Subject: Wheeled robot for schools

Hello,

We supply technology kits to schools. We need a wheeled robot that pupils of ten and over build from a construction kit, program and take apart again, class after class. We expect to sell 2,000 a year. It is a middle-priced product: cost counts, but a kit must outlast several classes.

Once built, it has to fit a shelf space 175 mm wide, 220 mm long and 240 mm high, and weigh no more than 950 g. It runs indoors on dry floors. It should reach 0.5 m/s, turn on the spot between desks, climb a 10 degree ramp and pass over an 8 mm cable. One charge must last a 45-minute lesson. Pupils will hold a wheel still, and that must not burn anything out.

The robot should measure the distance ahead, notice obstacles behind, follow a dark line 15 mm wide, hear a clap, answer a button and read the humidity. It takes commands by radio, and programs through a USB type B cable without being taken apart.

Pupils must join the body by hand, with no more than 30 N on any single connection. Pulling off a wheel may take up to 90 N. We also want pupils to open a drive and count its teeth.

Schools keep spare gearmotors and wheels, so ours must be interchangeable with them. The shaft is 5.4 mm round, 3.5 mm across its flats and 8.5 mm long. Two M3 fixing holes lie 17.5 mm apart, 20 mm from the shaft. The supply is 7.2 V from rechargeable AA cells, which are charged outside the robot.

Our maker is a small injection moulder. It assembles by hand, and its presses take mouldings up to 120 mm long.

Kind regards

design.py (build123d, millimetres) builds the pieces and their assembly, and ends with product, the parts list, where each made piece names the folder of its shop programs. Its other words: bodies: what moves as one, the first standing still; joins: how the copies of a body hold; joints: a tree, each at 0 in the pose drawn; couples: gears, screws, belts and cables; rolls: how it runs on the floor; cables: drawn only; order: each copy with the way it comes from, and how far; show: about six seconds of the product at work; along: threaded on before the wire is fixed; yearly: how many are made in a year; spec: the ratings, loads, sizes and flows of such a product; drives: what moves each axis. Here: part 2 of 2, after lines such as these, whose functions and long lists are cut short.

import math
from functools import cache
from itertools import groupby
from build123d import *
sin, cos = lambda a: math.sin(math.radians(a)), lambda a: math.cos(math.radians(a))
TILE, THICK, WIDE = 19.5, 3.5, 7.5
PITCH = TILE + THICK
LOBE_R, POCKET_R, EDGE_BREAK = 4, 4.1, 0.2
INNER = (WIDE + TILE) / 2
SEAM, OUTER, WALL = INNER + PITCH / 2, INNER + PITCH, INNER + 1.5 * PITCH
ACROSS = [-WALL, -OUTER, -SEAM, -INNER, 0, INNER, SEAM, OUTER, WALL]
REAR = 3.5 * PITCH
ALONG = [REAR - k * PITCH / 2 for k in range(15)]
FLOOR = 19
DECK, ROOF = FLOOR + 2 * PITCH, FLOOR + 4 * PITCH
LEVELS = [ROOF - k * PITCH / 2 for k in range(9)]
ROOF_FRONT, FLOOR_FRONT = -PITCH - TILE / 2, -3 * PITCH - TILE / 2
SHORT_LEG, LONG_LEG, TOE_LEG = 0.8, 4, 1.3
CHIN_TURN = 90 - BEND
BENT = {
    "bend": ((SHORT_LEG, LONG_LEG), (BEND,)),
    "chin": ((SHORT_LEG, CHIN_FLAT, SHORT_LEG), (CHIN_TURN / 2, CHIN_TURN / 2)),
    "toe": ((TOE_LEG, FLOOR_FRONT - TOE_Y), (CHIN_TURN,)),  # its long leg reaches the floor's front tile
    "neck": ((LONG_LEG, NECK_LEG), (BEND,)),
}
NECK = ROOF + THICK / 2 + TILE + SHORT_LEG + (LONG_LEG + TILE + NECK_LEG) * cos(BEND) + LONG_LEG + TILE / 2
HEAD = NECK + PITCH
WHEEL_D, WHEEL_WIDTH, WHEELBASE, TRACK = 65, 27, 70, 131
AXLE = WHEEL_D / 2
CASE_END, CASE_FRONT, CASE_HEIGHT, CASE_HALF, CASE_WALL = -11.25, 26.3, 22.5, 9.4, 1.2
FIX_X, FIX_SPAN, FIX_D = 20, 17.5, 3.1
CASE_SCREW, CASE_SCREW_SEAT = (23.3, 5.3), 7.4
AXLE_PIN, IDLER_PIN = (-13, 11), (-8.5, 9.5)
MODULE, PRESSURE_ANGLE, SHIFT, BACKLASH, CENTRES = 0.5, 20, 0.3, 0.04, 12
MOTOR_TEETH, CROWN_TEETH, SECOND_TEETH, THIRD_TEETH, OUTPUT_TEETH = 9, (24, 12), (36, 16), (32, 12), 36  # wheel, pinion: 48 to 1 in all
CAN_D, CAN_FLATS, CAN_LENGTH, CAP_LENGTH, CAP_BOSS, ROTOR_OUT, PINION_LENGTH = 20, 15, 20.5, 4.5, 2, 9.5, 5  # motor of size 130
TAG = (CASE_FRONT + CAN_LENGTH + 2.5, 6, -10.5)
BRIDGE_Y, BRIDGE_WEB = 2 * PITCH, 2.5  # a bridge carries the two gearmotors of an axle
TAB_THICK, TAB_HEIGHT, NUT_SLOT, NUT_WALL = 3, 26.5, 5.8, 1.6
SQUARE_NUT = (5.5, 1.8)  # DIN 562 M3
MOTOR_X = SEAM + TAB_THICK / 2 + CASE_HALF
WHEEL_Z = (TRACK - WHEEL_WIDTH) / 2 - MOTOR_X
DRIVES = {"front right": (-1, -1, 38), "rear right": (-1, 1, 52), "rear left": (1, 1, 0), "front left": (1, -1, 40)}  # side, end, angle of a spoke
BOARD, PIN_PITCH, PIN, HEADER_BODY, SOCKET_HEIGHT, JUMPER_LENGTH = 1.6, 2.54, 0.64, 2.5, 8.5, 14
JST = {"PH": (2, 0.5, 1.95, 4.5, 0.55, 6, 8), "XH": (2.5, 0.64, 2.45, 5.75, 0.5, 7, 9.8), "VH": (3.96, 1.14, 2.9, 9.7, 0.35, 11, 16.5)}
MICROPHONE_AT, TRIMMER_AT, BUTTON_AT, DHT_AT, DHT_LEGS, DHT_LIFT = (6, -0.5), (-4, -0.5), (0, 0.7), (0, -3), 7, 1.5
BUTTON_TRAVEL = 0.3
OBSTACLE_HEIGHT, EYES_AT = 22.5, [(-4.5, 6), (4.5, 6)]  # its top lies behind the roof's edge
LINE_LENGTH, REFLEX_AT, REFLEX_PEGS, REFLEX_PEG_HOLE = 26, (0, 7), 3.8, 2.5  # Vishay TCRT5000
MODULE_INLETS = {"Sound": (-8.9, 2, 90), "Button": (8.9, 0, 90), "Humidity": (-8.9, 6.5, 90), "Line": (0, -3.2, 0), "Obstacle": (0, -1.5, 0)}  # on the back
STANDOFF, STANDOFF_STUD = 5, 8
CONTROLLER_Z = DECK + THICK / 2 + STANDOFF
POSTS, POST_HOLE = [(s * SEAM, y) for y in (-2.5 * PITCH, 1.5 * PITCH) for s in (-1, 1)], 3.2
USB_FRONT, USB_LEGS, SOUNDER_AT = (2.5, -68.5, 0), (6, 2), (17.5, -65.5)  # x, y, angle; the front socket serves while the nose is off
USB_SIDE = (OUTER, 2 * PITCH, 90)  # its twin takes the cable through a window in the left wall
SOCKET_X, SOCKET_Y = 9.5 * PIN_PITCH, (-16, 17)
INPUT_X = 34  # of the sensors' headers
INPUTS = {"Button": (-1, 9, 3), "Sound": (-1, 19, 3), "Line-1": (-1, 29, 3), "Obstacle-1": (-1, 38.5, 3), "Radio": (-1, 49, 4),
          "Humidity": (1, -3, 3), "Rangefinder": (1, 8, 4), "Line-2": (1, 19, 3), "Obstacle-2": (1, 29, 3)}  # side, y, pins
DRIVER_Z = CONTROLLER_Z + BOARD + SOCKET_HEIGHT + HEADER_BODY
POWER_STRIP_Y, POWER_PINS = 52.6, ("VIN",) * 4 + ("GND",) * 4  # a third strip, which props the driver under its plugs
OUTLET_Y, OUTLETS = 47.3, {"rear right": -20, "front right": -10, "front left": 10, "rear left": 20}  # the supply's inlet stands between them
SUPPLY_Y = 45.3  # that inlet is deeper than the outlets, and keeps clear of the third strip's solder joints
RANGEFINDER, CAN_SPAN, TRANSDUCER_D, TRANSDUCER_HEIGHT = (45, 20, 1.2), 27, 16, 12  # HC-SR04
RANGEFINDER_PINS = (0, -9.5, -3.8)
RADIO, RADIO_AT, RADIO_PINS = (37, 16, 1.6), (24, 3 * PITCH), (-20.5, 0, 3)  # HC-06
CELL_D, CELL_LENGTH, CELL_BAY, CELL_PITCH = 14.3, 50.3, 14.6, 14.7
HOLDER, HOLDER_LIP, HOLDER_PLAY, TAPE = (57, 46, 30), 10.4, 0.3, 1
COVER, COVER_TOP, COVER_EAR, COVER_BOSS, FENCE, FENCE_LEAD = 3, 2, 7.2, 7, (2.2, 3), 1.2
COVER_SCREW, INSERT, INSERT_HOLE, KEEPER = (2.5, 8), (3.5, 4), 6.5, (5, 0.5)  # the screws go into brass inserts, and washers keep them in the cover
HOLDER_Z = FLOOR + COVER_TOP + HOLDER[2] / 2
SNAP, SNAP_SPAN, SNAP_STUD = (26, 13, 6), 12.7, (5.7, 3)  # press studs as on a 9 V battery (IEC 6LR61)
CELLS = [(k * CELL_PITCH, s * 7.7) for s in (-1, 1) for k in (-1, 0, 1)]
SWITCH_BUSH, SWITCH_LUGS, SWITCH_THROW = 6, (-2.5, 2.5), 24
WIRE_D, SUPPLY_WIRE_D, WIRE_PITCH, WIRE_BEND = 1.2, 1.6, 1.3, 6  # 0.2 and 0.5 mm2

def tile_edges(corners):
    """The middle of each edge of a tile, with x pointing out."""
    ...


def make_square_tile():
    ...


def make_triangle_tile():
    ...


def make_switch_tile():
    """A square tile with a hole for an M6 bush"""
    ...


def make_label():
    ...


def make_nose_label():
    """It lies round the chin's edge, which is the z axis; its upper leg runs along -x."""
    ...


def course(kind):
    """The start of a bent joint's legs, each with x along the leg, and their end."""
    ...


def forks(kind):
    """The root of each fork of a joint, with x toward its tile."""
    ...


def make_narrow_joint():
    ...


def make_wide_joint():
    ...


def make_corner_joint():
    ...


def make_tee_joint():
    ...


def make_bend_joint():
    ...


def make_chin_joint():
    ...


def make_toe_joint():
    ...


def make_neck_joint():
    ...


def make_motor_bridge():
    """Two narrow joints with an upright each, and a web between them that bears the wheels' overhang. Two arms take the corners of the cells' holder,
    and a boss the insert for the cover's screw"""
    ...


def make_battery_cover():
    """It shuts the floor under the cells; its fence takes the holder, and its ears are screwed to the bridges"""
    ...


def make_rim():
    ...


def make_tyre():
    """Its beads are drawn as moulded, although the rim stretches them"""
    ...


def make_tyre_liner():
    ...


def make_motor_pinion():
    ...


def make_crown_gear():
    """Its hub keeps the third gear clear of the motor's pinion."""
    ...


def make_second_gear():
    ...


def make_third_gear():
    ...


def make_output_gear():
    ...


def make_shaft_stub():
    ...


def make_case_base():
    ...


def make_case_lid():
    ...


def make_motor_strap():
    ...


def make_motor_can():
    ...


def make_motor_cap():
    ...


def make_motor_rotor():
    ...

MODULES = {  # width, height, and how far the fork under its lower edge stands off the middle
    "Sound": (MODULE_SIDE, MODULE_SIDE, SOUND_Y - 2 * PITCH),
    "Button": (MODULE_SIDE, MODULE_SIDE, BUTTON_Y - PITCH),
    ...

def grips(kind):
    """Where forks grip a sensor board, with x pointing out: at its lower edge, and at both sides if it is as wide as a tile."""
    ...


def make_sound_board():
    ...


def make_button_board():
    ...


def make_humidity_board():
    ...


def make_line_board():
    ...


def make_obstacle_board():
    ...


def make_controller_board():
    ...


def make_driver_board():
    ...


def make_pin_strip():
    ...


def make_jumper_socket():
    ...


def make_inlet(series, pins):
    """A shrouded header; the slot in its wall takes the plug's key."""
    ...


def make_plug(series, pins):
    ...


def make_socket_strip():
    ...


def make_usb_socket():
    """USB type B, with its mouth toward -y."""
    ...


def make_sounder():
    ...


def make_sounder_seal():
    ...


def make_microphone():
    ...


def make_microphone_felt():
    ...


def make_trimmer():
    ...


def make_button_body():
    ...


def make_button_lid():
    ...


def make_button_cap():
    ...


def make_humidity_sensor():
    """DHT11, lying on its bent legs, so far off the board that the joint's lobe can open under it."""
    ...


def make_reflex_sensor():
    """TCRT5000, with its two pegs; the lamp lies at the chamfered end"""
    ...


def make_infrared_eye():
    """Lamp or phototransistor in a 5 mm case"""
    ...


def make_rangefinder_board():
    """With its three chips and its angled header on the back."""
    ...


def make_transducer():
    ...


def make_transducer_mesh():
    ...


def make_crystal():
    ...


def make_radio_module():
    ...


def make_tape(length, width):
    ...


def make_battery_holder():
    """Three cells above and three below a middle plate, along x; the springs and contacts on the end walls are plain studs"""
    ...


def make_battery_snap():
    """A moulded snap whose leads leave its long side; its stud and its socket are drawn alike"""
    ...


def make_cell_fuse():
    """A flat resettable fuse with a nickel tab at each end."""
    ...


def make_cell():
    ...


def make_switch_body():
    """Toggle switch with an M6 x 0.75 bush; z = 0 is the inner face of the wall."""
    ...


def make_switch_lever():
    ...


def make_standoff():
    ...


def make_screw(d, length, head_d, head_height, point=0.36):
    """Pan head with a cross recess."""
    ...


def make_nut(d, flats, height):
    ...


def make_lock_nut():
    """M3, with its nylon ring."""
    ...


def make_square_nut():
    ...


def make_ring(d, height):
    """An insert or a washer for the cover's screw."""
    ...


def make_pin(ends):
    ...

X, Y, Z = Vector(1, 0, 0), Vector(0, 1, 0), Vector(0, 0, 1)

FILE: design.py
COLOURS = {"b": ("Blue", "#1c48b8"), "o": ("Orange", "#f27a12"), "w": ("White", "#f0f0ec"), "y": ("Yellow", "#f0cd1e"), "r": ("Red", "#d4201c"),
           "k": ("Black", "#18181a"), "s": ("Sky", "#a8d0ee"), "p": ("Pink", "#e68fa5"), "g": ("Green", "#14402e")}
places, ports, kit, joins, order = {}, {}, {}, [], []


def frame(origin, x, z):
    return Location(Plane(origin, x_dir=x, z_dir=z))


def axis_of(place, direction):
    return (place * Pos(direction)).position - place.position


def put(piece, place, edges=()):
    """Places one more copy of a piece; edges are where it snaps to others."""
    places.setdefault(piece, []).append(place)
    copy = f"{piece}-{len(places[piece])}"
    ports[copy] = [(copy, tuple((place * e).position), axis_of(place * e, X)) for e in edges]
    return copy


def put_tile(colour, place, shape="square"):
    piece = f"{COLOURS[colour][0]} {shape} tile"
    kit[piece] = {"folder": f"{shape}_tile", "material": "ABS", "finish": f"{COLOURS[colour][1]} plastic"}
    return put(piece, place, tile_edges(3 if shape == "triangle" else 4))


def put_joint(colour, kind, place):
    piece = f"{COLOURS[colour][0]} {kind} joint"
    kit[piece] = {"folder": f"{kind}_joint", "material": "acetal (POM)", "finish": f"{COLOURS[colour][1]} plastic"}
    return put(piece, place, forks(kind))


def step(items, way, travel=25):
    """A step of assembly for copies or a group that come from one way."""
    return {"put": [items] if isinstance(items, str) else items, "from": [round(v, 5) for v in way], "travel": travel}


def build(name, first, *rest, travel=25):
    """A group: each copy or group snaps onto what is there, straight into its forks, unless it comes as a step of its own."""
    if not rest:
        return first
    steps, there = [{"put": [first]}], list(ports[first])
    for item in rest:
        new = [p for one in (item["put"] if isinstance(item, dict) else [item]) for p in ports[one]]
        meets = [(a, b, way) for a, p, way in there for b, q, _ in new if math.dist(p, q) < 0.2]
        joins.extend([a, b, "snap"] for a, b, _ in meets)
        steps.append(item if isinstance(item, dict) else step(item, meets[0][2], travel))
        there += new
    order.append({"group": name, "steps": steps})
    ports["@" + name] = there
    return "@" + name


def cell(mark, at, u, v, n, i, j, size, wide):
    """One mark of a chart. A capital is a tile of that colour (* has the switch's hole), a small letter a joint that grips its neighbours in the chart.
    ^ adds a fork toward n, v one away from n, + one out over the chart's edge."""
    colour = mark[0].lower()
    if mark[0].isupper():
        return put_tile(colour, frame(at, u, n), "switch" if "*" in mark else "square")
    way, k, last = (v, j, size[1]) if i % 2 else (u, i, size[0])
    ways = [way * s for s in (1, -1) if 0 <= k + s < last or "+" in mark] + [n] * ("^" in mark) + [-n] * ("v" in mark)
    pair = next((a for a in ways if any((a + b).length < 0.1 for b in ways)), None)
    if pair is None:
        return put_joint(colour, "corner", frame(at, ways[0], ways[0].cross(ways[1])))
    branch = next((a for a in ways if abs(a.dot(pair)) < 0.1), None)
    return put_joint(colour, "tee" if branch is not None else "wide" if wide else "narrow", frame(at, pair, pair.cross(n if branch is None else branch)))


def bridge_row(end):
    """A row of the floor with a motor bridge in it; its inner tiles slide in under the web, then out into the forks."""
    bridge = put("Motor bridge", frame((0, end * BRIDGE_Y, FLOOR), X * -end, Y * end), [Pos(s * SEAM) * root for s in (-1, 1) for root in forks("narrow")])
    inner = [{"put": [put_tile("o", Pos(s * INNER, end * BRIDGE_Y, FLOOR))], "path": [list(X * -s * (LOBE_R + 0.2)), list(Y * end * 25)]} for s in (-1, 1)]
    insert = put("Cover insert", Pos(0, end * BRIDGE_Y, FLOOR + COVER_TOP) * Rot(X=180))
    joins.append([insert, bridge, "press"])
    return build(f"{'rear' if end > 0 else 'front'} bridge row", bridge, step(insert, -Z), *inner, *[put_tile("b", Pos(s * OUTER, end * BRIDGE_Y, FLOOR)) for s in (-1, 1)])


def panel(name, origin, u, us, v, vs, n, chart, first=0, modules=()):
    """A flat panel from its chart, whose columns lie at us along u and whose rows lie at vs along v. It is built in strips, from row first outward.
    A row marked bridge holds one, and # stands for the next of the modules."""
    rows, modules = [], iter(modules)
    for j, line in enumerate(chart.strip().splitlines()):
        marks = line.split()
        if marks == ["bridge"]:
            rows.append([bridge_row(math.copysign(1, vs[j]))])
            continue
        runs = [list(run) for filled, run in groupby(range(len(marks)), lambda i: marks[i] != ".") if filled]
        cells = [[next(modules) if marks[i] == "#" else
                  cell(marks[i], origin + u * us[i] + v * vs[j], u * math.copysign(1, us[1] - us[0]), v * math.copysign(1, vs[1] - vs[0]), n, i, j, (len(us), len(vs)),
                       i % 2 == 0 and us is ACROSS and us[i] == 0) for i in run] for run in runs]
        rows.append([build(f"{name} strip {j + 1}{'abcd'[k]}", *run) for k, run in enumerate(cells)])
    return build(name, *[strip for row in rows[first:] + rows[:first][::-1] for strip in row])


def bent(colour, kind, at, backward=False):
    """Sets a bent joint on the edge at (x onward, y outward), and gives it with the edge behind it."""
    end = at * course(kind)[-1] if not backward else at * Rot(Y=180) * course(kind)[-1].inverse() * Rot(Y=180)
    return put_joint(colour, kind, end * Rot(Y=180) if backward else at), end


def flat(colour, kind, at, across=0):
    """Sets a tile or a flat joint on the edge at, and gives it with the edge behind it."""
    length = {"tile": TILE, "narrow": THICK, "wide": WIDE}[kind]
    middle = at * Pos(length / 2, 0, across)
    return put_tile(colour, middle * Rot(X=90)) if kind == "tile" else put_joint(colour, kind, middle), at * Pos(length)


def mount(piece, on, place, how="solder"):
    """Sets a part on a board, and gives its step."""
    copy = put(piece, place)
    if how:
        joins.append([copy, on, how])
    return step(copy, axis_of(place, Z))


exits = {}  # where the wires leave each plug, pin by pin, and which way


def connector(name, board, place, series, pins):
    """A keyed header with its plug."""
    pitch, _, _, _, row, _, mated = JST[series]
    exits[name] = [((place * Pos((k - (pins - 1) / 2) * pitch, row, mated)).position, axis_of(place, Z)) for k in range(pins)]
    soldered = mount(f"Header {series}{pins}", board, place)
    return [soldered, mount(f"Plug {series}{pins}", soldered["put"][0], place, "press")]  # spring contacts hold it, and it pulls off by hand


def jumpers(name, on, place):
    """Single sockets on the four bare pins of a bought module; one by one they pass the holes between the joints."""
    pins = [place * Pos((k - 1.5) * PIN_PITCH) for k in range(4)]
    exits[name] = [((pin * Pos(Z=JUMPER_LENGTH)).position, axis_of(place, Z)) for pin in pins]
    return [mount("Jumper socket", on, pin, "press") for pin in pins]


def module(kind, name, edge, parts):
    """A sensor board that stands on the fork at edge (x along it, z outward), with its parts outside and its plug on the back."""
    _, height, shift = MODULES[kind]
    place = edge * Pos(-shift, height / 2, -BOARD / 2)
    board = put(f"{kind} board", place, [Pos(Z=BOARD / 2) * grip for grip in grips(kind)])
    hx, hy, turn = MODULE_INLETS[kind]
    steps = []
    for piece, (px, py), pz, how in parts:  # a part without a join belongs to the unit before it
        mounted = mount(piece, board, place * Pos(px, py, BOARD + pz), how)
        if how:
            steps.append(mounted)
        else:
            steps[-1]["put"] += mounted["put"]
    return build(f"{name} module", board, *steps, *connector(name, board, place * Pos(hx, hy) * Rot(Z=turn) * Rot(X=180), "PH", 3))


# Drives. Each gear's angle follows from the wheel's, tooth in gap.
bodies, joints, couples, drives, tags = {"frame": []}, [], [], [], {}


def gearmotor(name, side, end, angle):
    unit = frame((side * MOTOR_X, end * WHEELBASE / 2, AXLE), Y * end, X * side)
    out, along, idler = axis_of(unit, Z), axis_of(unit, X), unit * Pos(CENTRES)
    third = 180 / THIRD_TEETH[1] - angle * OUTPUT_TEETH / THIRD_TEETH[1]
    second = 180 / SECOND_TEETH[1] - third * THIRD_TEETH[0] / SECOND_TEETH[1]
    crown = 180 / CROWN_TEETH[1] - second * SECOND_TEETH[0] / CROWN_TEETH[1]
    spindle = unit * frame((CASE_FRONT - ROTOR_OUT, 0, 0), -Z, X) * Rot(Z=(180 + crown * CROWN_TEETH[0]) / MOTOR_TEETH)
    axle, wheel = unit * Rot(Z=angle), unit * Rot(Z=angle) * Pos(Z=WHEEL_Z)
    base, lid, strap = put("Case base", unit * Rot(X=180)), put("Case lid", unit), put("Motor strap", unit)
    can, cap, rotor, pinion = put("Motor can", unit), put("Motor cap", unit), put("Motor rotor", spindle), put("Motor pinion", spindle)
    gears = [put("Output gear", axle), put("Third gear", idler * Rot(Z=third)), put("Second gear", unit * Rot(Z=second)), put("Crown gear", idler * Rot(Z=crown))]
    stub, axle_pin, idler_pin = put("Shaft stub", axle * Rot(X=180)), put("Axle pin", axle * Pos(Z=AXLE_PIN[0])), put("Idler pin", idler * Pos(Z=IDLER_PIN[0]))
    screws = [put("Case screw", unit * Pos(CASE_SCREW[0], s * CASE_SCREW[1], CASE_SCREW_SEAT)) for s in (-1, 1)]
    bolts = [put("Motor screw", unit * Pos(FIX_X, s * FIX_SPAN / 2, CASE_HALF)) for s in (-1, 1)]
    nuts = [put("Square nut", unit * Pos(FIX_X, s * FIX_SPAN / 2, -CASE_HALF - NUT_WALL) * Rot(X=180)) for s in (-1, 1)]
    rim, liner, tyre = put("Rim", wheel), put("Tyre liner", wheel), put("Tyre", wheel)
    # The flat carries the pinion's torque, and the collars keep stub and output gear on their pin, however the light presses come out.
    joins.extend([[pinion, rotor, "press"], [axle_pin, stub, "press"], [axle_pin, gears[0], "press"], [strap, base, "snap"], [strap, lid, "snap"],
                  [rim, gears[0], "press"], [tyre, rim, "press"]])
    trains = [(f"{name} wheel", [gears[0], stub, axle_pin, rim, liner, tyre], unit, out), (f"{name} third gear", [gears[1]], idler, out),
              (f"{name} second gear", [gears[2]], unit, out), (f"{name} crown gear", [gears[3]], idler, out), (f"{name} rotor", [pinion, rotor], unit * Pos(CASE_FRONT), along)]
    for body, copies, at, axis in trains:
        bodies[body] = copies
        joints.append({"name": body, "type": "hinge", "on": "frame", "moves": body, "at": list(at.position), "axis": list(axis)})
    ratios = (-OUTPUT_TEETH / THIRD_TEETH[1], -THIRD_TEETH[0] / SECOND_TEETH[1], -SECOND_TEETH[0] / CROWN_TEETH[1], CROWN_TEETH[0] / MOTOR_TEETH)
    couples.extend({"follows": b[0], "drive": a[0], "ratio": ratio, "between": [b[1][0], a[1][0]]} for a, b, ratio in zip(trains, trains[1:], ratios))
    # Rated: 0.4 A, which the motor and its fuse bear for good. Peak: the driver's limit of 0.9 A. It reaches this speed only without load.
    drives.append({"joint": f"{name} wheel", "by": [can, rotor], "rated": 0.03, "peak": 0.1, "speed": 1200})
    tags[name] = [(unit * Pos(TAG[0], s * TAG[1], TAG[2])).position for s in (1, -1)]  # plus, minus
    order.append({"group": f"{name} motor", "steps": [{"put": [can, cap, rotor]}, step(pinion, -along)]})
    ports[f"@{name} motor"] = []
    whole = build(f"{name} gearmotor", base, step(idler_pin, out), step(stub, out, 30), step(axle_pin, out), step(gears[2], out), step(gears[3], out), step(f"@{name} motor", out),
                  step(gears[1], out), step(gears[0], out), step(lid, out), step(screws, out), step(strap, along, 30))
    fitted = build(f"{name} road wheel", rim, step(liner, -out, 35), step(tyre, -out, 35))
    return [step(whole, out, 40), step(bolts, out, 30), step(nuts, -out, 8)], step(fitted, out, 20)


motor_steps, wheel_steps = zip(*[gearmotor(name, *where) for name, where in DRIVES.items()])

# Floor, with the motors and the line sensors. The cells go in from below, through its open middle
line_sensors = [module("Line", f"Line-{k}", frame((s * INNER, FLOOR_FRONT + TILE, FLOOR), X, -Z), [("Reflex sensor", REFLEX_AT, 0, "solder")]) for k, s in ((1, -1), (2, 1))]
floor = panel("floor", Z * FLOOR, X, ACROSS, Y, ALONG, Z, """
    .  .  .  .  .  .  .  .  .
    .  B  b  O  b  O  b  B  .
    .  b  .  o  .  o  .  b  .
    bridge
    .  b  .  .  .  .  .  b  .
    .  B  .  .  .  .  .  B  .
    .  b  .  .  .  .  .  b  .
    .  B  .  .  .  .  .  B  .
    .  b  .  .  .  .  .  b  .
    .  B  .  .  .  .  .  B  .
    .  b  .  .  .  .  .  b  .
    bridge
    .  b  .  o  .  o  .  b  .
    .  B  b  #  b  #  b  B  .""", modules=line_sensors)
chassis = build("chassis", floor, *[s for steps in motor_steps for s in steps])

# The holder unsnaps from its leads. The fuse links two of its cells, with a tab on each one's rivet; the rivets are drawn flush with the wall
holder_place = frame(Z * HOLDER_Z, Y, Z)
holder = put("Battery holder", holder_place)
cells = [put("Cell", holder_place * Pos(0, y, z) * Rot(Y=90 * (-1) ** k) * Pos(Z=-CELL_LENGTH / 2)) for k, (y, z) in enumerate(CELLS)]
fuse = mount("Cell fuse", holder, frame((-CELL_PITCH / 2, -HOLDER[0] / 2, HOLDER_Z + CELLS[0][1]), X, -Y))
battery = build("battery", holder, fuse, *[step(c, Z * math.copysign(1, z), 20) for c, (_, z) in zip(cells, CELLS)],
                mount("Battery snap", holder, frame((0, HOLDER[0] / 2, HOLDER_Z), X, Y), "press"))
joins += [[c, holder, "snap"] for c in cells]
ears = [Pos(0, s * BRIDGE_Y, FLOOR + COVER_TOP) for s in (-1, 1)]
cover_screws, keepers = [put("Cover screw", ear * Pos(Z=-COVER) * Rot(X=180)) for ear in ears], [put("Retaining washer", ear) for ear in ears]
joins += [[keeper, screw, "press"] for keeper, screw in zip(keepers, cover_screws)]
cover = build("cover", put("Battery cover", Pos(Z=FLOOR + COVER_TOP)), step(cover_screws, -Z), step(keepers, Z))

# Deck, with the controller, the driver and the radio. The plugs pass the hatch at its rear, and the wires lie in the open seam before it
deck = panel("deck", Z * DECK, X, ACROSS, Y, ALONG, Z, """
    .   .  .  .  .  .  .  .  .
    .   G  .  .  .  G  g  G  .
    .   g  .  .  .  .  .  g  .
    .   G  g  G  g  G  g  G  .
    .   g  .  g  .  g  .  g  .
    .   G  g  G  g  G  g  G  .
    .   g  .  g  .  g  .  g  .
    .   G  g  G  g  G  g  G  .
    .   g  .  g  .  g  .  g  .
    r^v G  g  G  g  G  g  G  rv
    .   r  .  g  .  g  .  g  .
    rv  G  g  G  g  G  g  G  rv
    .   g  .  g  .  g  .  g  .
    .   G  g  G  g  G  g  G  .""", first=3)
standoffs = [put("Standoff", Pos(x, y, CONTROLLER_Z - STANDOFF)) for x, y in POSTS]
post_nuts = [put("Lock nut", Pos(x, y, DECK - THICK / 2) * Rot(X=180)) for x, y in POSTS]
board_screws = [put("Board screw", Pos(x, y, CONTROLLER_Z + BOARD)) for x, y in (POSTS[0], POSTS[3])]
controller_board, driver_board = put("Controller board", Pos(Z=CONTROLLER_Z)), put("Driver board", Pos(Z=DRIVER_Z))
on_controller = lambda x, y, turn=0: Pos(x, y, CONTROLLER_Z + BOARD) * Rot(Z=turn)
sockets = [mount("Socket strip", controller_board, on_controller(s * SOCKET_X, y, 90)) for y in SOCKET_Y for s in (-1, 1)]
sockets.append(mount("Socket strip", controller_board, on_controller(0, POWER_STRIP_Y)))
controller = build("controller", controller_board, *sockets, *[mount("USB socket", controller_board, on_controller(*at)) for at in (USB_FRONT, USB_SIDE)],
                   mount("Sounder", controller_board, on_controller(*SOUNDER_AT)), mount("Sounder seal", "Sounder-1", on_controller(*SOUNDER_AT) * Pos(Z=9), None),
                   *[s for name, (side, y, pins) in INPUTS.items() for s in connector(f"{name} input", controller_board, on_controller(side * INPUT_X, y, 90), "PH", pins)])
pin_strips = [mount("Pin strip", driver_board, Pos(s * SOCKET_X, SOCKET_Y[1], DRIVER_Z) * Rot(Z=90) * Rot(X=180)) for s in (-1, 1)]
pin_strips.append(mount("Pin strip", driver_board, Pos(0, POWER_STRIP_Y, DRIVER_Z) * Rot(X=180)))
joins += [[a["put"][0], b["put"][0], "press"] for a, b in zip(pin_strips, sockets[2:])]  # spring contacts hold the pins
driver = build("driver", driver_board, *pin_strips, *connector("supply", driver_board, Pos(0, SUPPLY_Y, DRIVER_Z + BOARD) * Rot(Z=180), "VH", 2),
               *[s for name, x in OUTLETS.items() for s in connector(name, driver_board, Pos(x, OUTLET_Y, DRIVER_Z + BOARD), "XH", 2)])
radio_place = Pos(*RADIO_AT, DECK + THICK / 2 + TAPE)
radio_module, radio_tape = put("Radio module", radio_place), put("Radio tape", radio_place * Pos(Z=-TAPE))
radio = build("radio", radio_module, *jumpers("Radio", radio_module, radio_place * frame(RADIO_PINS, Y, -X)))
joins.append([radio_tape, radio_module, "glue"])
electronics = build("electronics", deck, step(standoffs, Z), step(post_nuts, -Z), step(controller, Z), step(board_screws, Z), step(driver, Z), step(radio_tape, Z), step(radio, Z))

# Rear wall, with the switch and the obstacle sensors. The rear motors' caps look out at its foot
obstacle_sensors = [module("Obstacle", f"Obstacle-{k}", frame((s * OUTER, REAR, LEVELS[1] - TILE / 2), -X, Y),
                           [("Infrared lamp", EYES_AT[0], 0, "solder"), ("Phototransistor", EYES_AT[1], 0, "solder")]) for k, s in ((1, -1), (2, 1))]
rear_wall = panel("rear wall", Y * REAR, X, ACROSS, Z, LEVELS, -Y, """
    .  .  .  .  .  .  .  .  .
    .  #  b  B  b  B  b  #  .
    .  k  .  b  .  b  .  k  .
    .  O* b  O  b  O  b  O  .
    .  b^ .  b  .  b^ .  b^ .
    .  B  b  B  b  B  b  B  .
    .  .  .  b  .  b  .  .  .
    .  .  .  O  b  O  .  .  .
    .  .  .  b^ .  b^ .  .  .""", first=3, modules=obstacle_sensors)
switch_place = frame((-OUTER, REAR - THICK / 2, LEVELS[3]), -X, Y)
switch = [put("Switch body", switch_place), put("Switch lever", switch_place * Pos(Z=6) * Rot(X=-SWITCH_THROW / 2))]
switch_nut = put("Switch nut", switch_place * Pos(Z=THICK))
bodies["switch lever"] = switch[1:]
joints.append({"name": "switch", "type": "hinge", "on": "frame", "moves": "switch lever", "at": list((switch_place * Pos(Z=6)).position), "axis": list(-X), "range": [0, SWITCH_THROW], "holds_by": switch})
lever = axis_of(places["Switch lever"][0], Z)  # tile and nut pass over the bush, then along the lever
over_lever = lambda copies, way, bush: {"put": copies, "path": [list(Y * way * bush), [round(v, 2) for v in lever * way * 15]]}
core = build("core", rear_wall, over_lever(switch, -1, 8.6), over_lever([switch_nut], 1, 5.1), chassis, electronics, travel=40)

# Side walls and cheeks, from the rear forward. They are open behind the wheels, and the left wall has a window for the USB plug
RIGHT_WALL = """
    .   .   .  .  .  .  .  .   .
    .   B   .  .  .  .  .  O   .
    .   s   .  k  .  k  .  b   .
    r^  O   b  O  o  O  b  O   o^
    .   b^  .  r^ .  s^ .  o^  .
    b^+ B   p  .  .  .  b  B   .
    .   r   .  .  .  .  .  b   .
    r+  B   .  .  .  .  .  B   .
    .   b^  .  .  .  .  .  b^  ."""
LEFT_WALL = """
    .   .   .  .  .  .  .  .   .
    .   B   b  B  b  O  b  O   .
    .   s   .  .  .  b  .  b   .
    r^  O   .  .  .  O  b  O   .
    .   b^  .  .  .  s^ .  o^  .
    b^+ B   p  .  .  .  b  B   .
    .   r   .  .  .  .  .  b   .
    r+  B   .  .  .  .  .  B   .
    .   b^  .  .  .  .  .  b^  ."""
CHEEK = """
    .   b^  .
    p+  B   b+
    .   o   .
    .   O   b+
    .   o^+ ."""  # behind the fender, a corner joint ties its top to the deck
walls = [panel(name, X * s * WALL, Y, ALONG[:9], Z, LEVELS, X * -s, chart, first) for name, s, chart, first in (("right wall", -1, RIGHT_WALL, 3), ("left wall", 1, LEFT_WALL, 1))]
cheeks = [panel(name, X * s * WALL, Y, ALONG[12:], Z, LEVELS[4:], X * -s, CHEEK) for name, s in (("right cheek", -1), ("left cheek", 1))]
wall_module = lambda kind, y, level, parts: module(kind, kind, frame((-WALL, y, level + THICK / 2), -Y, -X), parts)
sound = wall_module("Sound", 2 * PITCH, LEVELS[2], [("Microphone", MICROPHONE_AT, 0, "solder"), ("Microphone felt", MICROPHONE_AT, 6.4, None), ("Trimmer", TRIMMER_AT, 0, "solder")])
button = wall_module("Button", PITCH, LEVELS[2], [("Button body", BUTTON_AT, 0, "solder"), ("Button lid", BUTTON_AT, 0, None), ("Button cap", BUTTON_AT, 0, None)])
bodies["button cap"] = ["Button cap-1"]
joints.append({"name": "button", "type": "slide", "on": "frame", "moves": "button cap", "at": list(places["Button cap"][0].position), "axis": list(X), "range": [0, BUTTON_TRAVEL],
               "holds_by": ["Button body-1", "Button cap-1"]})
humidity = wall_module("Humidity", -PITCH, DECK, [("Humidity sensor", DHT_AT, 0, "solder")])
right_side = build("right side", walls[0], sound, button, travel=30)

# Head: a ring of tiles with a back; four corner joints hold the rangefinder by its corners
HEAD_ACROSS, HEAD_ALONG = [k * PITCH / 2 for k in range(-3, 4)], [PITCH / 2, 0, -PITCH / 2]
head_top = panel("head top", Z * (HEAD + PITCH / 2), X, HEAD_ACROSS, Y, HEAD_ALONG, Z, ". \n wv+ Y w Y w Y wv+")
head_ends = [put_tile("w", frame((s * 1.5 * PITCH, 0, HEAD), Y, X)) for s in (-1, 1)]
head_floors = [panel(name, Z * (HEAD - PITCH / 2), X * s, HEAD_ACROSS[4:], Y, HEAD_ALONG, Z, ". \n wv Y w^+") for name, s in (("right jaw", -1), ("left jaw", 1))]
head_back = panel("head back", Y * PITCH / 2 + Z * HEAD, X, HEAD_ACROSS, Z, HEAD_ALONG, -Y, """
    .  w^ .  w^+ .  w^ .
    .  O  o  O   o  O  .
    .  w^ .  .   .  w^ .""", first=1)
eyes_place = frame((0, -PITCH / 2, HEAD), X, -Y)
rangefinder = put("Rangefinder board", eyes_place)
cans = [eyes_place * Pos(s * CAN_SPAN / 2, 0, RANGEFINDER[2] / 2) for s in (-1, 1)]
rangefinder_parts = [*[put("Transducer", at) for at in cans], *[put("Transducer mesh", at * Pos(Z=TRANSDUCER_HEIGHT - 1.2)) for at in cans], put("Crystal", eyes_place * Pos(0, 7.3, RANGEFINDER[2] / 2))]
brows = [step(put_joint("w", "corner", frame((x, -PITCH / 2, HEAD + s * PITCH / 2), Y, X * -s)), Z * s) for s in (-1, 1) for x in (-PITCH, PITCH)]
eyes = build("eyes", rangefinder, *brows, *jumpers("Rangefinder", rangefinder, eyes_place * frame(RANGEFINDER_PINS, X, -Y)))
order[-1]["steps"][0]["put"] += rangefinder_parts
head = build("head", head_top, *head_ends, *head_floors, head_back, eyes)


def strut(name, side):
    """From the roof up: a tile, a bend inward, a tile, a bend upright again, and the side of the neck."""
    foot, at = flat("b", "tile", frame((side * SEAM, 0, ROOF + THICK / 2), Z, Y * side))
    knee, at = bent("b", "bend", at)
    slant, at = flat("b", "tile", at)
    collar, at = bent("w", "neck", at * Rot(X=180), backward=True)
    return build(name, foot, knee, slant, collar, flat("w", "tile", at)[0])


neck_faces = [panel(name, Y * s * PITCH / 2 + Z * NECK, X, HEAD_ACROSS[2:5], Z, HEAD_ALONG, Y * -s, chart) for name, s, chart in (("throat", -1, ". \n w^+ W w^+"), ("nape", 1, ". \n w^ W w^"))]
# The roof comes down onto the walls before the nose goes on; with the nose off, it lifts again to reach the plugs.
roof = panel("roof", Z * ROOF, X, ACROSS, Y, ALONG[:11], Z, """
    .   .  .  .  .  .  .  .  .
    r^v B  b  B  b  B  b  B  r^v
    .   b  .  b  .  b  .  b  .
    .   B  b  B  b  B  b  B  .
    .   b  .  b  .  b  .  b  .
    .   B  b  O  b  O  b  B  .
    .   b  .  o  .  o  .  b  .
    r^v B  b^ O  b  O  b^ B  r^v
    .   b  .  o  .  o  .  b  .
    .   B  b  O  b  O  b  B  .""")
top = build("top", roof, strut("right strut", -1), strut("left strut", 1), *neck_faces, head)


def nose_row(name, at, fenders=()):
    """A row of four tiles across the nose, from the edge at, and the edge behind it."""
    middle = at * Pos(TILE / 2)
    row = [flat("b" if abs(x) == OUTER else "o", "tile", at, x)[0] if k % 2 else put_joint("b", "narrow" if x else "wide", middle * Pos(Z=x) * Rot(Y=90)) for k, x in list(enumerate(ACROSS))[1:-1]]
    for side in fenders:  # a triangle on a bend joint, with a free joint on its upper edge
        hinge, edge = bent("b", "bend", middle * Rot(Y=-90 * side) * Pos(OUTER + TILE / 2))
        triangle = edge * Pos(tile_edges(3)[0].position.X) * Rot(X=90 * side) * Rot(Z=180)
        row += [hinge, put_tile("b", triangle, "triangle"), bent("b", "bend", triangle * tile_edges(3)[2] * Rot(X=-90 * side))[0]]
    return build(name, *row), at * Pos(TILE)


def nose_joints(at, kind, colours):
    """A row of joints across the nose, from the edge at, and the edge behind it."""
    row = [(bent if kind in BENT else flat)(colour, kind, at * Pos(Z=x)) for colour, x in zip(colours, ACROSS[1::2]) if colour != "."]
    return [copy for copy, _ in row], row[0][1] * Pos(Z=OUTER)


def rail(name, at):
    copies = []
    for make, kind in ((bent, "bend"), (flat, "tile"), (flat, "wide"), (flat, "tile"), (bent, "bend")):
        copy, at = make("b", kind, at)
        copies.append(copy)
    return build(name, *copies), at


# Nose: two rails, two rows of tiles and the chin. It goes on from the front: the rails snap into the roof, and two toes into the floor's outer tiles.
rails = [rail(name, frame((s * OUTER, ROOF_FRONT, ROOF), -Y, -X)) for name, s in (("right rail", -1), ("left rail", 1))]
upper_row, edge = nose_row("upper nose row", rails[0][1] * Pos(Z=-OUTER), fenders=(-1, 1))
nose_seam, label_edge = nose_joints(edge, "narrow", "boob")
lower_row, edge = nose_row("lower nose row", label_edge)
lamps, edge = nose_joints(edge, "chin", "woow")
chin_row, edge = nose_row("chin row", edge)
toes, edge = nose_joints(edge, "toe", "b..b")
nose = build("nose", upper_row, *[group for group, _ in rails], *nose_seam, lower_row, *lamps, chin_row, *toes)

chin_edge = label_edge * Pos(TILE + SHORT_LEG + THICK / 2 * sin(CHIN_TURN / 4) / cos(CHIN_TURN / 4), THICK / 2)
label_places = [frame((-WALL - THICK / 2, 1.5 * PITCH, LEVELS[3] - 2), -Y, -X), Pos(0, 2.8 * PITCH, ROOF + THICK / 2)]
labels, nose_label = [put("Label", at) for at in label_places], put("Nose label", chin_edge)


def tiles_under(place):
    """The square tiles that a label or a tape at place lies on."""
    spots = {f"{name}-{k + 1}": (place.inverse() * at).position for name in kit if "square" in name for k, at in enumerate(places[name])}
    return [name for name, p in spots.items() if abs(p.Z + THICK / 2) < 0.01 and abs(p.X) < INNER + 1 and abs(p.Y) < TILE / 2]


stuck = {**dict(zip(labels, label_places)), nose_label: label_edge * frame((TILE / 2, THICK / 2, 0), -Z, Y), radio_tape: places["Radio tape"][0]}
joins += [[copy, under, "glue"] for copy, place in stuck.items() for under in tiles_under(place)]
build("robot", core, humidity, walls[1], right_side, top, *cheeks, nose, *[step(c, axis_of(at, Z)) for c, at in stuck.items() if c != radio_tape], *wheel_steps,
      step(battery, -Z, 45), step(cover, -Z), travel=40)
order += order.pop()["steps"]


# ---------------------------------------------------------------- wiring

RED, BLACK, YELLOW, BROWN = "#c81e1e plastic", "#18181a plastic", "#e8c81e plastic", "#7a3c1a plastic"


def wire(finish, *corners, d=WIRE_D):
    """A wire from corner to corner, with a bend at each."""
    points = [Vector(p) for p in corners]
    legs = [b - a for a, b in zip(points, points[1:])]
    room = [leg.length / (1 if k in (0, len(legs) - 1) else 2) - 0.2 for k, leg in enumerate(legs)]
    through = [(points[0], legs[0])]
    for k, corner in enumerate(points[1:-1]):
        cut = min(WIRE_BEND, room[k], room[k + 1])
        through += [(corner - legs[k].normalized() * cut, legs[k]), (corner + legs[k + 1].normalized() * cut, legs[k + 1])]
    through.append((points[-1], legs[-1]))
    return {"d": d, "finish": finish, "through": [["frame", [round(v, 2) for v in p], [round(v, 3) for v in way.normalized()]] for p, way in through]}


def lead(name, *via, ends=(6, 6), pins=(0, 1, 2, 3)):
    """The wires from a sensor's pins to its plug on the controller. via: points on the way, each with the direction along which the wires lie side by side there."""
    plug = exits[f"{name} input"]
    finishes = (RED, YELLOW, BLACK) if len(plug) == 3 else (RED, YELLOW, BROWN, BLACK)
    offsets = [(k - (len(plug) - 1) / 2) * WIRE_PITCH for k in range(len(plug))]
    return [wire(finish, a, a + out * (ends[0] + off), *[Vector(p) + spread * off for p, spread in via], b + up * (ends[1] - off), b)
            for finish, off, (a, out), (b, up) in zip(finishes, offsets, [exits[name][n] for n in pins[:len(plug)]], plug)]


RISER_Y, LOOP_Z, UNDER_DECK, OVER_PLUGS, UNDER_ROOF = 2.5 * PITCH, DECK - 8.5, DECK - 5, ROOF - 10.5, ROOF - 3.4


def motor_wire(finish, tag, end, pole):
    """Up from the tag, along under the deck, through its open seam, and down into the plug."""
    rise = end * (77 if tag.Z > AXLE else 73)
    return wire(finish, tag, (tag.X, rise, tag.Z), (pole.X, rise, UNDER_DECK), (pole.X, RISER_Y, UNDER_DECK), (pole.X, RISER_Y, OVER_PLUGS), (pole.X, pole.Y, OVER_PLUGS), pole)


def slack(side, back):
    """From the snap, a loop under the deck that lets the holder come out."""
    x, y = side * 3, HOLDER[0] / 2 + SNAP[2] / 2
    return [(x, y, HOLDER_Z + SNAP[1] / 2), (x, y, LOOP_Z), (x, 0, LOOP_Z), (back, 0, LOOP_Z)]


lugs = [(switch_place * Pos(0, y, -13.5)).position for y in SWITCH_LUGS]
(minus, _), (plus, _) = exits["supply"]
LUG_Y, MINUS_Y = RISER_Y + 2.6, RISER_Y + 0.3

# Rails: VBAT, 7.2 V and 4 A at most, from six NiMH cells through the resettable fuse between two of them, the snap, the switch and a VH plug to two DRV8848 double bridges,
#   and through the pin strips to the controller's TPS62163. +5V, 0.2 A, from that step-down converter (or from USB) to the processor, the radio and all sensors.
#   Four stalled motors leave 5.4 V of VBAT, and the converter with its diode needs 0.4 V.
# Motors (0.2 A free): one bridge channel each, which its sense resistor limits to 0.9 A, then a resettable fuse of 0.4 A that a held wheel trips, and a lead with an XH plug.
#   D5 and D6 drive the right side, D9 and D10 the left; on the driver, 10k holds each of them low while the processor is in reset.
# Sound A3, button D2, humidity D12, line A6 and A7, obstacle A0 and A1, rangefinder D11 and D4, radio D7 and D8: each by a lead with a PH plug. D3, A2 and the I2C pins are free.
# There are no brakes, encoders or fans. The switch is the only stop, and cuts the drives.
cables = [
    *[motor_wire(finish, tag, end, pole) for name, (_, end, _) in DRIVES.items() for finish, tag, (pole, _) in zip((RED, BLACK), tags[name], exits[name])],
    wire(RED, *slack(-1, -24.5), (-24.5, LUG_Y, LOOP_Z), (-24.5, LUG_Y, lugs[0].Z), (lugs[0].X, LUG_Y, lugs[0].Z), lugs[0], d=SUPPLY_WIRE_D),
    wire(RED, lugs[1], (lugs[1].X, LUG_Y, lugs[1].Z), (plus.X, LUG_Y, lugs[1].Z), (plus.X, LUG_Y, UNDER_ROOF), (plus.X, plus.Y, UNDER_ROOF), plus, d=SUPPLY_WIRE_D),
    wire(BLACK, *slack(1, 18), (18, 42, LOOP_Z), (minus.X, 42, LOOP_Z), (minus.X, MINUS_Y, LOOP_Z), (minus.X, MINUS_Y, UNDER_ROOF), (minus.X, minus.Y, UNDER_ROOF), minus, d=SUPPLY_WIRE_D),
    *lead("Sound", ((-31, 40, 104), X), ends=(8, 21)),
    *lead("Button", ((-22, 9, 90), X + Y - Z), ends=(17, 9)),
    *lead("Humidity", ((-12, -15, 94), Y), ends=(12, 12)),
    *[w for k, s in ((1, -1), (2, 1)) for w in lead(f"Line-{k}", ((s * 15, -50, UNDER_DECK), X), ((s * 15, RISER_Y, UNDER_DECK), X), ((s * 15, RISER_Y, OVER_PLUGS), X),
                                                    ((s * 15, INPUTS[f"Line-{k}"][1], 97), X + Y * s - Z), ends=(28, 12))],
    *[w for k in (1, 2) for w in lead(f"Obstacle-{k}", ends=(12, 14))],
    *lead("Radio", ((-17, 3 * PITCH, 89), Y - Z), ((-INPUT_X, 3 * PITCH, 89), Y - X - Z), ends=(7, 8), pins=(0, 3, 2, 1)),
    *lead("Rangefinder", ((-8, 2, NECK - 17), X), ((-19, 4, ROOF + 20), X), ((0, 1.5 * PITCH, ROOF + 9), X), ((0, 1.5 * PITCH, OVER_PLUGS), X), ((0, 8, OVER_PLUGS), X + Y), ends=(7, 19)),
]


# ---------------------------------------------------------------- assembly

def every(piece, shape):
    return [at * shape for at in places[piece]]


if __name__ == "__main__":
    square, narrow, wide, corner, tee = make_square_tile(), make_narrow_joint(), make_wide_joint(), make_corner_joint(), make_tee_joint()
    chin, eye = make_chin_joint(), make_infrared_eye()
    assembly = Compound(children=[
        *every("Blue square tile", square),  # Blue square tile
        *every("Orange square tile", square),  # Orange square tile
        *every("White square tile", square),  # White square tile
        *every("Yellow square tile", square),  # Yellow square tile
        *every("Green square tile", square),  # Green square tile
        *every("Orange switch tile", make_switch_tile()),  # Orange switch tile
        *every("Blue triangle tile", make_triangle_tile()),  # Blue triangle tile
        *every("Blue narrow joint", narrow),  # Blue narrow joint
        *every("Orange narrow joint", narrow),  # Orange narrow joint
        *every("White narrow joint", narrow),  # White narrow joint
        *every("Red narrow joint", narrow),  # Red narrow joint

        *every("Black narrow joint", narrow),  # Black narrow joint
        *every("Sky narrow joint", narrow),  # Sky narrow joint
        *every("Pink narrow joint", narrow),  # Pink narrow joint
        *every("Green narrow joint", narrow),  # Green narrow joint
        *every("Blue wide joint", wide),  # Blue wide joint
        *every("Green wide joint", wide),  # Green wide joint
        *every("Blue corner joint", corner),  # Blue corner joint
        *every("Orange corner joint", corner),  # Orange corner joint
        *every("White corner joint", corner),  # White corner joint
        *every("Red corner joint", corner),  # Red corner joint
        *every("Blue tee joint", tee),  # Blue tee joint
        *every("Orange tee joint", tee),  # Orange tee joint
        *every("White tee joint", tee),  # White tee joint
        *every("Red tee joint", tee),  # Red tee joint
        *every("Sky tee joint", tee),  # Sky tee joint
        *every("Blue bend joint", make_bend_joint()),  # Blue bend joint
        *every("White chin joint", chin),  # White chin joint
        *every("Orange chin joint", chin),  # Orange chin joint
        *every("Blue toe joint", make_toe_joint()),  # Blue toe joint
        *every("White neck joint", make_neck_joint()),  # White neck joint
        *every("Motor bridge", make_motor_bridge()),  # Motor bridge
        *every("Battery cover", make_battery_cover()),  # Battery cover
        *every("Label", make_label()),  # Label
        *every("Nose label", make_nose_label()),  # Nose label
        *every("Rim", make_rim()),  # Rim
        *every("Tyre", make_tyre()),  # Tyre
        *every("Tyre liner", make_tyre_liner()),  # Tyre liner
        *every("Case base", make_case_base()),  # Case base
        *every("Case lid", make_case_lid()),  # Case lid
        *every("Motor strap", make_motor_strap()),  # Motor strap
        *every("Motor pinion", make_motor_pinion()),  # Motor pinion
        *every("Crown gear", make_crown_gear()),  # Crown gear
        *every("Second gear", make_second_gear()),  # Second gear
        *every("Third gear", make_third_gear()),  # Third gear
        *every("Output gear", make_output_gear()),  # Output gear
        *every("Shaft stub", make_shaft_stub()),  # Shaft stub
        *every("Motor can", make_motor_can()),  # Motor can
        *every("Motor cap", make_motor_cap()),  # Motor cap
        *every("Motor rotor", make_motor_rotor()),  # Motor rotor
        *every("Axle pin", make_pin(AXLE_PIN)),  # Axle pin
        *every("Idler pin", make_pin(IDLER_PIN)),  # Idler pin
        *every("Case screw", make_screw(2.2, 13, 4.2, 1.8, 0.9)),  # Case screw
        *every("Motor screw", make_screw(3, 25, 5.6, 2.4)),  # Motor screw
        *every("Board screw", make_screw(3, 5, 5.6, 2.4)),  # Board screw
        *every("Cover screw", make_screw(*COVER_SCREW, 5, 2.1, 0.3)),  # Cover screw
        *every("Cover insert", make_ring(*INSERT)),  # Cover insert
        *every("Retaining washer", make_ring(*KEEPER)),  # Retaining washer
        *every("Square nut", make_square_nut()),  # Square nut
        *every("Lock nut", make_lock_nut()),  # Lock nut
        *every("Standoff", make_standoff()),  # Standoff
        *every("Controller board", make_controller_board()),  # Controller board
        *every("Driver board", make_driver_board()),  # Driver board
        *every("Sound board", make_sound_board()),  # Sound board
        *every("Button board", make_button_board()),  # Button board
        *every("Humidity board", make_humidity_board()),  # Humidity board
        *every("Line board", make_line_board()),  # Line board
        *every("Obstacle board", make_obstacle_board()),  # Obstacle board
        *every("Header PH3", make_inlet("PH", 3)),  # Header PH3
        *every("Header PH4", make_inlet("PH", 4)),  # Header PH4
        *every("Header XH2", make_inlet("XH", 2)),  # Header XH2
        *every("Header VH2", make_inlet("VH", 2)),  # Header VH2
        *every("Plug PH3", make_plug("PH", 3)),  # Plug PH3
        *every("Plug PH4", make_plug("PH", 4)),  # Plug PH4
        *every("Plug XH2", make_plug("XH", 2)),  # Plug XH2
        *every("Plug VH2", make_plug("VH", 2)),  # Plug VH2
        *every("Jumper socket", make_jumper_socket()),  # Jumper socket
        *every("Pin strip", make_pin_strip()),  # Pin strip
        *every("Socket strip", make_socket_strip()),  # Socket strip
        *every("USB socket", make_usb_socket()),  # USB socket
        *every("Sounder", make_sounder()),  # Sounder
        *every("Sounder seal", make_sounder_seal()),  # Sounder seal
        *every("Microphone", make_microphone()),  # Microphone
        *every("Microphone felt", make_microphone_felt()),  # Microphone felt
        *every("Trimmer", make_trimmer()),  # Trimmer
        *every("Button body", make_button_body()),  # Button body
        *every("Button lid", make_button_lid()),  # Button lid
        *every("Button cap", make_button_cap()),  # Button cap
        *every("Humidity sensor", make_humidity_sensor()),  # Humidity sensor
        *every("Reflex sensor", make_reflex_sensor()),  # Reflex sensor
        *every("Infrared lamp", eye),  # Infrared lamp
        *every("Phototransistor", eye),  # Phototransistor
        *every("Rangefinder board", make_rangefinder_board()),  # Rangefinder board
        *every("Transducer", make_transducer()),  # Transducer
        *every("Transducer mesh", make_transducer_mesh()),  # Transducer mesh
        *every("Crystal", make_crystal()),  # Crystal
        *every("Radio module", make_radio_module()),  # Radio module
        *every("Radio tape", make_tape(30, 14)),  # Radio tape
        *every("Cell fuse", make_cell_fuse()),  # Cell fuse
        *every("Battery holder", make_battery_holder()),  # Battery holder
        *every("Battery snap", make_battery_snap()),  # Battery snap
        *every("Cell", make_cell()),  # Cell
        *every("Switch body", make_switch_body()),  # Switch body
        *every("Switch lever", make_switch_lever()),  # Switch lever
        *every("Switch nut", make_nut(SWITCH_BUSH, 10, 3)),  # Switch nut
    ])


def made(piece, material, finish, **more):
    return {piece: {"folder": piece.lower().replace(" ", "_"), "material": material, "finish": finish, **more}}


def bought(piece, name, material, finish, grams, **more):
    return {piece: {"bought": name, "material": material, "finish": finish, "grams": grams, **more}}


def thread(male, d, pitch, z0, z1):
    return {"male": male, "d": d, "pitch": pitch, "from": [0, 0, z0], "to": [0, 0, z1]}


MOTOR, SONAR = "DC motor size 130 with flatted shaft, 6 V 1.2 A stalled", "ultrasonic rangefinder HC-SR04 5 V"
PUSH, TOGGLE = "tactile switch 12 x 12 with round cap", "toggle switch MTS-101 6 A"
SOUNDER, MICROPHONE = "piezo sounder 12 mm 5 V", "electret microphone 9.7 mm"

product = {
    "name": "Four-wheeled snap-tile teaching robot",
    "yearly": 2000,
    "pieces": {
        **kit,
        **made("Motor bridge", "acetal (POM)", "black plastic"),
        **made("Battery cover", "ABS", "#f27a12 plastic"),
        **made("Label", "PET", "white plastic"),
        **made("Nose label", "PET", "white plastic"),
        **made("Rim", "PA6-GF30", "#e6cf1e plastic"),
        **made("Tyre", "rubber NR", "black rubber"),
        **made("Case base", "ABS", "#f2c40f plastic"),
        **made("Case lid", "ABS", "#f2c40f plastic"),
        **made("Motor strap", "PET", "clear", flexible=True),
        **made("Motor pinion", "PA6", "white plastic"),
        **made("Crown gear", "acetal (POM)", "white plastic"),
        **made("Second gear", "PA6", "white plastic"),
        **made("Third gear", "acetal (POM)", "white plastic"),
        **made("Output gear", "PA6", "white plastic"),
        **made("Shaft stub", "PA6", "white plastic"),
        **{k: v for name in ("Controller", *MODULES) for k, v in made(f"{name} board", "FR4", "white plastic").items()},
        **made("Driver board", "FR4", "#14407a plastic"),
        "Axle pin": {"bought": "ISO2338 2x24"},
        "Idler pin": {"bought": "ISO2338 2x18"},
        "Case screw": {"bought": "TAPPING 2.2x13"},
        "Motor screw": {"bought": "ISO7045 M3x25"},
        "Board screw": {"bought": "ISO7045 M3x5"},
        "Cover screw": {"bought": "ISO7045 M2.5x8"},
        "Cover insert": {"bought": "INSERT M2.5x4"},
        "Lock nut": {"bought": "ISO10511 M3"},
        "Switch nut": {"bought": "ISO4035 M6x0.75"},
        "Cell": {"bought": "CELL AA", "grams": 25},
        **bought("Standoff", "hexagon spacer M3 x 5, male and female", "brass", "brass", 1, threads=[thread(True, 3, 0.5, 0, -STANDOFF_STUD), thread(False, 3, 0.5, STANDOFF, 0.8)]),
        **bought("Square nut", "square nut DIN 562 M3", "steel", "zinc steel", 0.35, threads=[thread(False, 3, 0.5, 0, SQUARE_NUT[1])]),
        **bought("Retaining washer", "screw retaining washer M2.5, nylon", "PA6", "white plastic", 0.01),
        **bought("Tyre liner", "sponge tyre insert 61 x 50 x 19", "foam", "dark grey foam", 1),
        **bought("Motor can", MOTOR, "steel", "zinc steel", 15),
        **bought("Motor cap", MOTOR, "PA6", "black plastic", 1.5),
        **bought("Motor rotor", MOTOR, "steel", "steel", 0.9),
        **{k: v for part in ("Header", "Plug") for series, pins, amps, grams in (("PH", 3, 2, 0.15), ("PH", 4, 2, 0.2), ("XH", 2, 3, 0.25), ("VH", 2, 10, 1))
           for k, v in bought(f"{part} {series}{pins}", f"JST {series} connector {part.lower()}, {pins} poles, {amps} A", "PA6", "#f0ece0 plastic", grams).items()},
        **bought("Jumper socket", "jumper wire connector 1 x 1, 2.54 mm", "PA6", "black plastic", 0.15),
        **bought("Pin strip", "pin header 1 x 8, 2.54 mm", "brass", "black plastic", 0.6),
        **bought("Socket strip", "socket strip 1 x 8, 2.54 mm", "brass", "black plastic", 0.7),
        **bought("USB socket", "USB type B socket", "steel", "nickel", 3.5),
        **bought("Sounder", SOUNDER, "PBT", "black plastic", 1.5),
        **bought("Sounder seal", SOUNDER, "PET", "white plastic", 0.03),
        **bought("Microphone", MICROPHONE, "aluminium", "aluminium", 0.8),
        **bought("Microphone felt", MICROPHONE, "felt", "black felt", 0.01),
        **bought("Trimmer", "trimmer 3266W 100k", "PBT", "#2864c8 plastic", 0.4),
        **bought("Button body", PUSH, "PA6", "black plastic", 0.9),
        **bought("Button lid", PUSH, "steel", "nickel", 0.2),
        **bought("Button cap", PUSH, "ABS", "#3c82dc plastic", 0.5),
        **bought("Humidity sensor", "humidity sensor DHT11 5 V", "ABS", "#46a5dc plastic", 0.9),
        **bought("Reflex sensor", "reflective sensor TCRT5000", "PC", "black plastic", 0.3),
        **bought("Infrared lamp", "infrared LED 5 mm 940 nm 0.02 W", "epoxy", "clear", 0.3),
        **bought("Phototransistor", "phototransistor 5 mm 940 nm", "epoxy", "black plastic", 0.3),
        **bought("Rangefinder board", SONAR, "FR4", "#0f2a5a plastic", 3.7),
        **bought("Transducer", SONAR, "aluminium", "aluminium", 2),
        **bought("Transducer mesh", SONAR, "steel", "black paint", 0.1),
        **bought("Crystal", SONAR, "steel", "nickel", 0.5),
        **bought("Radio module", "Bluetooth serial module HC-06 5 V", "FR4", "#14407a plastic", 3.5),
        **bought("Radio tape", "double-sided foam tape 30 x 14 x 1", "foam", "white foam", 0.1),
        **bought("Cell fuse", "resettable strap fuse 2.6 A 15 V", "nickel silver", "nickel", 0.4),
        **bought("Battery holder", "battery holder for 6 AA cells with spring contacts and press studs", "ABS", "black plastic", 16),
        **bought("Battery snap", "battery snap connector with moulded-in leads", "ABS", "black plastic", 2.5),
        **bought("Switch body", TOGGLE, "brass", "#2864c8 plastic", 3.5, threads=[thread(True, SWITCH_BUSH, 0.75, 0, 8.5)]),
        **bought("Switch lever", TOGGLE, "brass", "chrome", 0.7),
    },
    "bodies": bodies,
    "joins": joins,
    "joints": joints,
    "couples": couples,
    "drives": drives,
    "rolls": {"along": [0, -1, 0], "wheels": [[f"{name} wheel", f"Tyre-{k + 1}"] for k, name in enumerate(DRIVES)]},
    "cables": cables,
    "order": order,
    "show": [{"move": {"switch": SWITCH_THROW}, "seconds": 0.4}, {"move": {"roll": 300}, "seconds": 2}, {"move": {"roll": -100}, "seconds": 2.4},
             {"move": {"roll": 0}, "seconds": 1}, {"move": {"switch": 0}, "seconds": 0.4}],
    "spec": {"grams": 850, "volts": 7.2, "size": [158, 198, 209]},
}
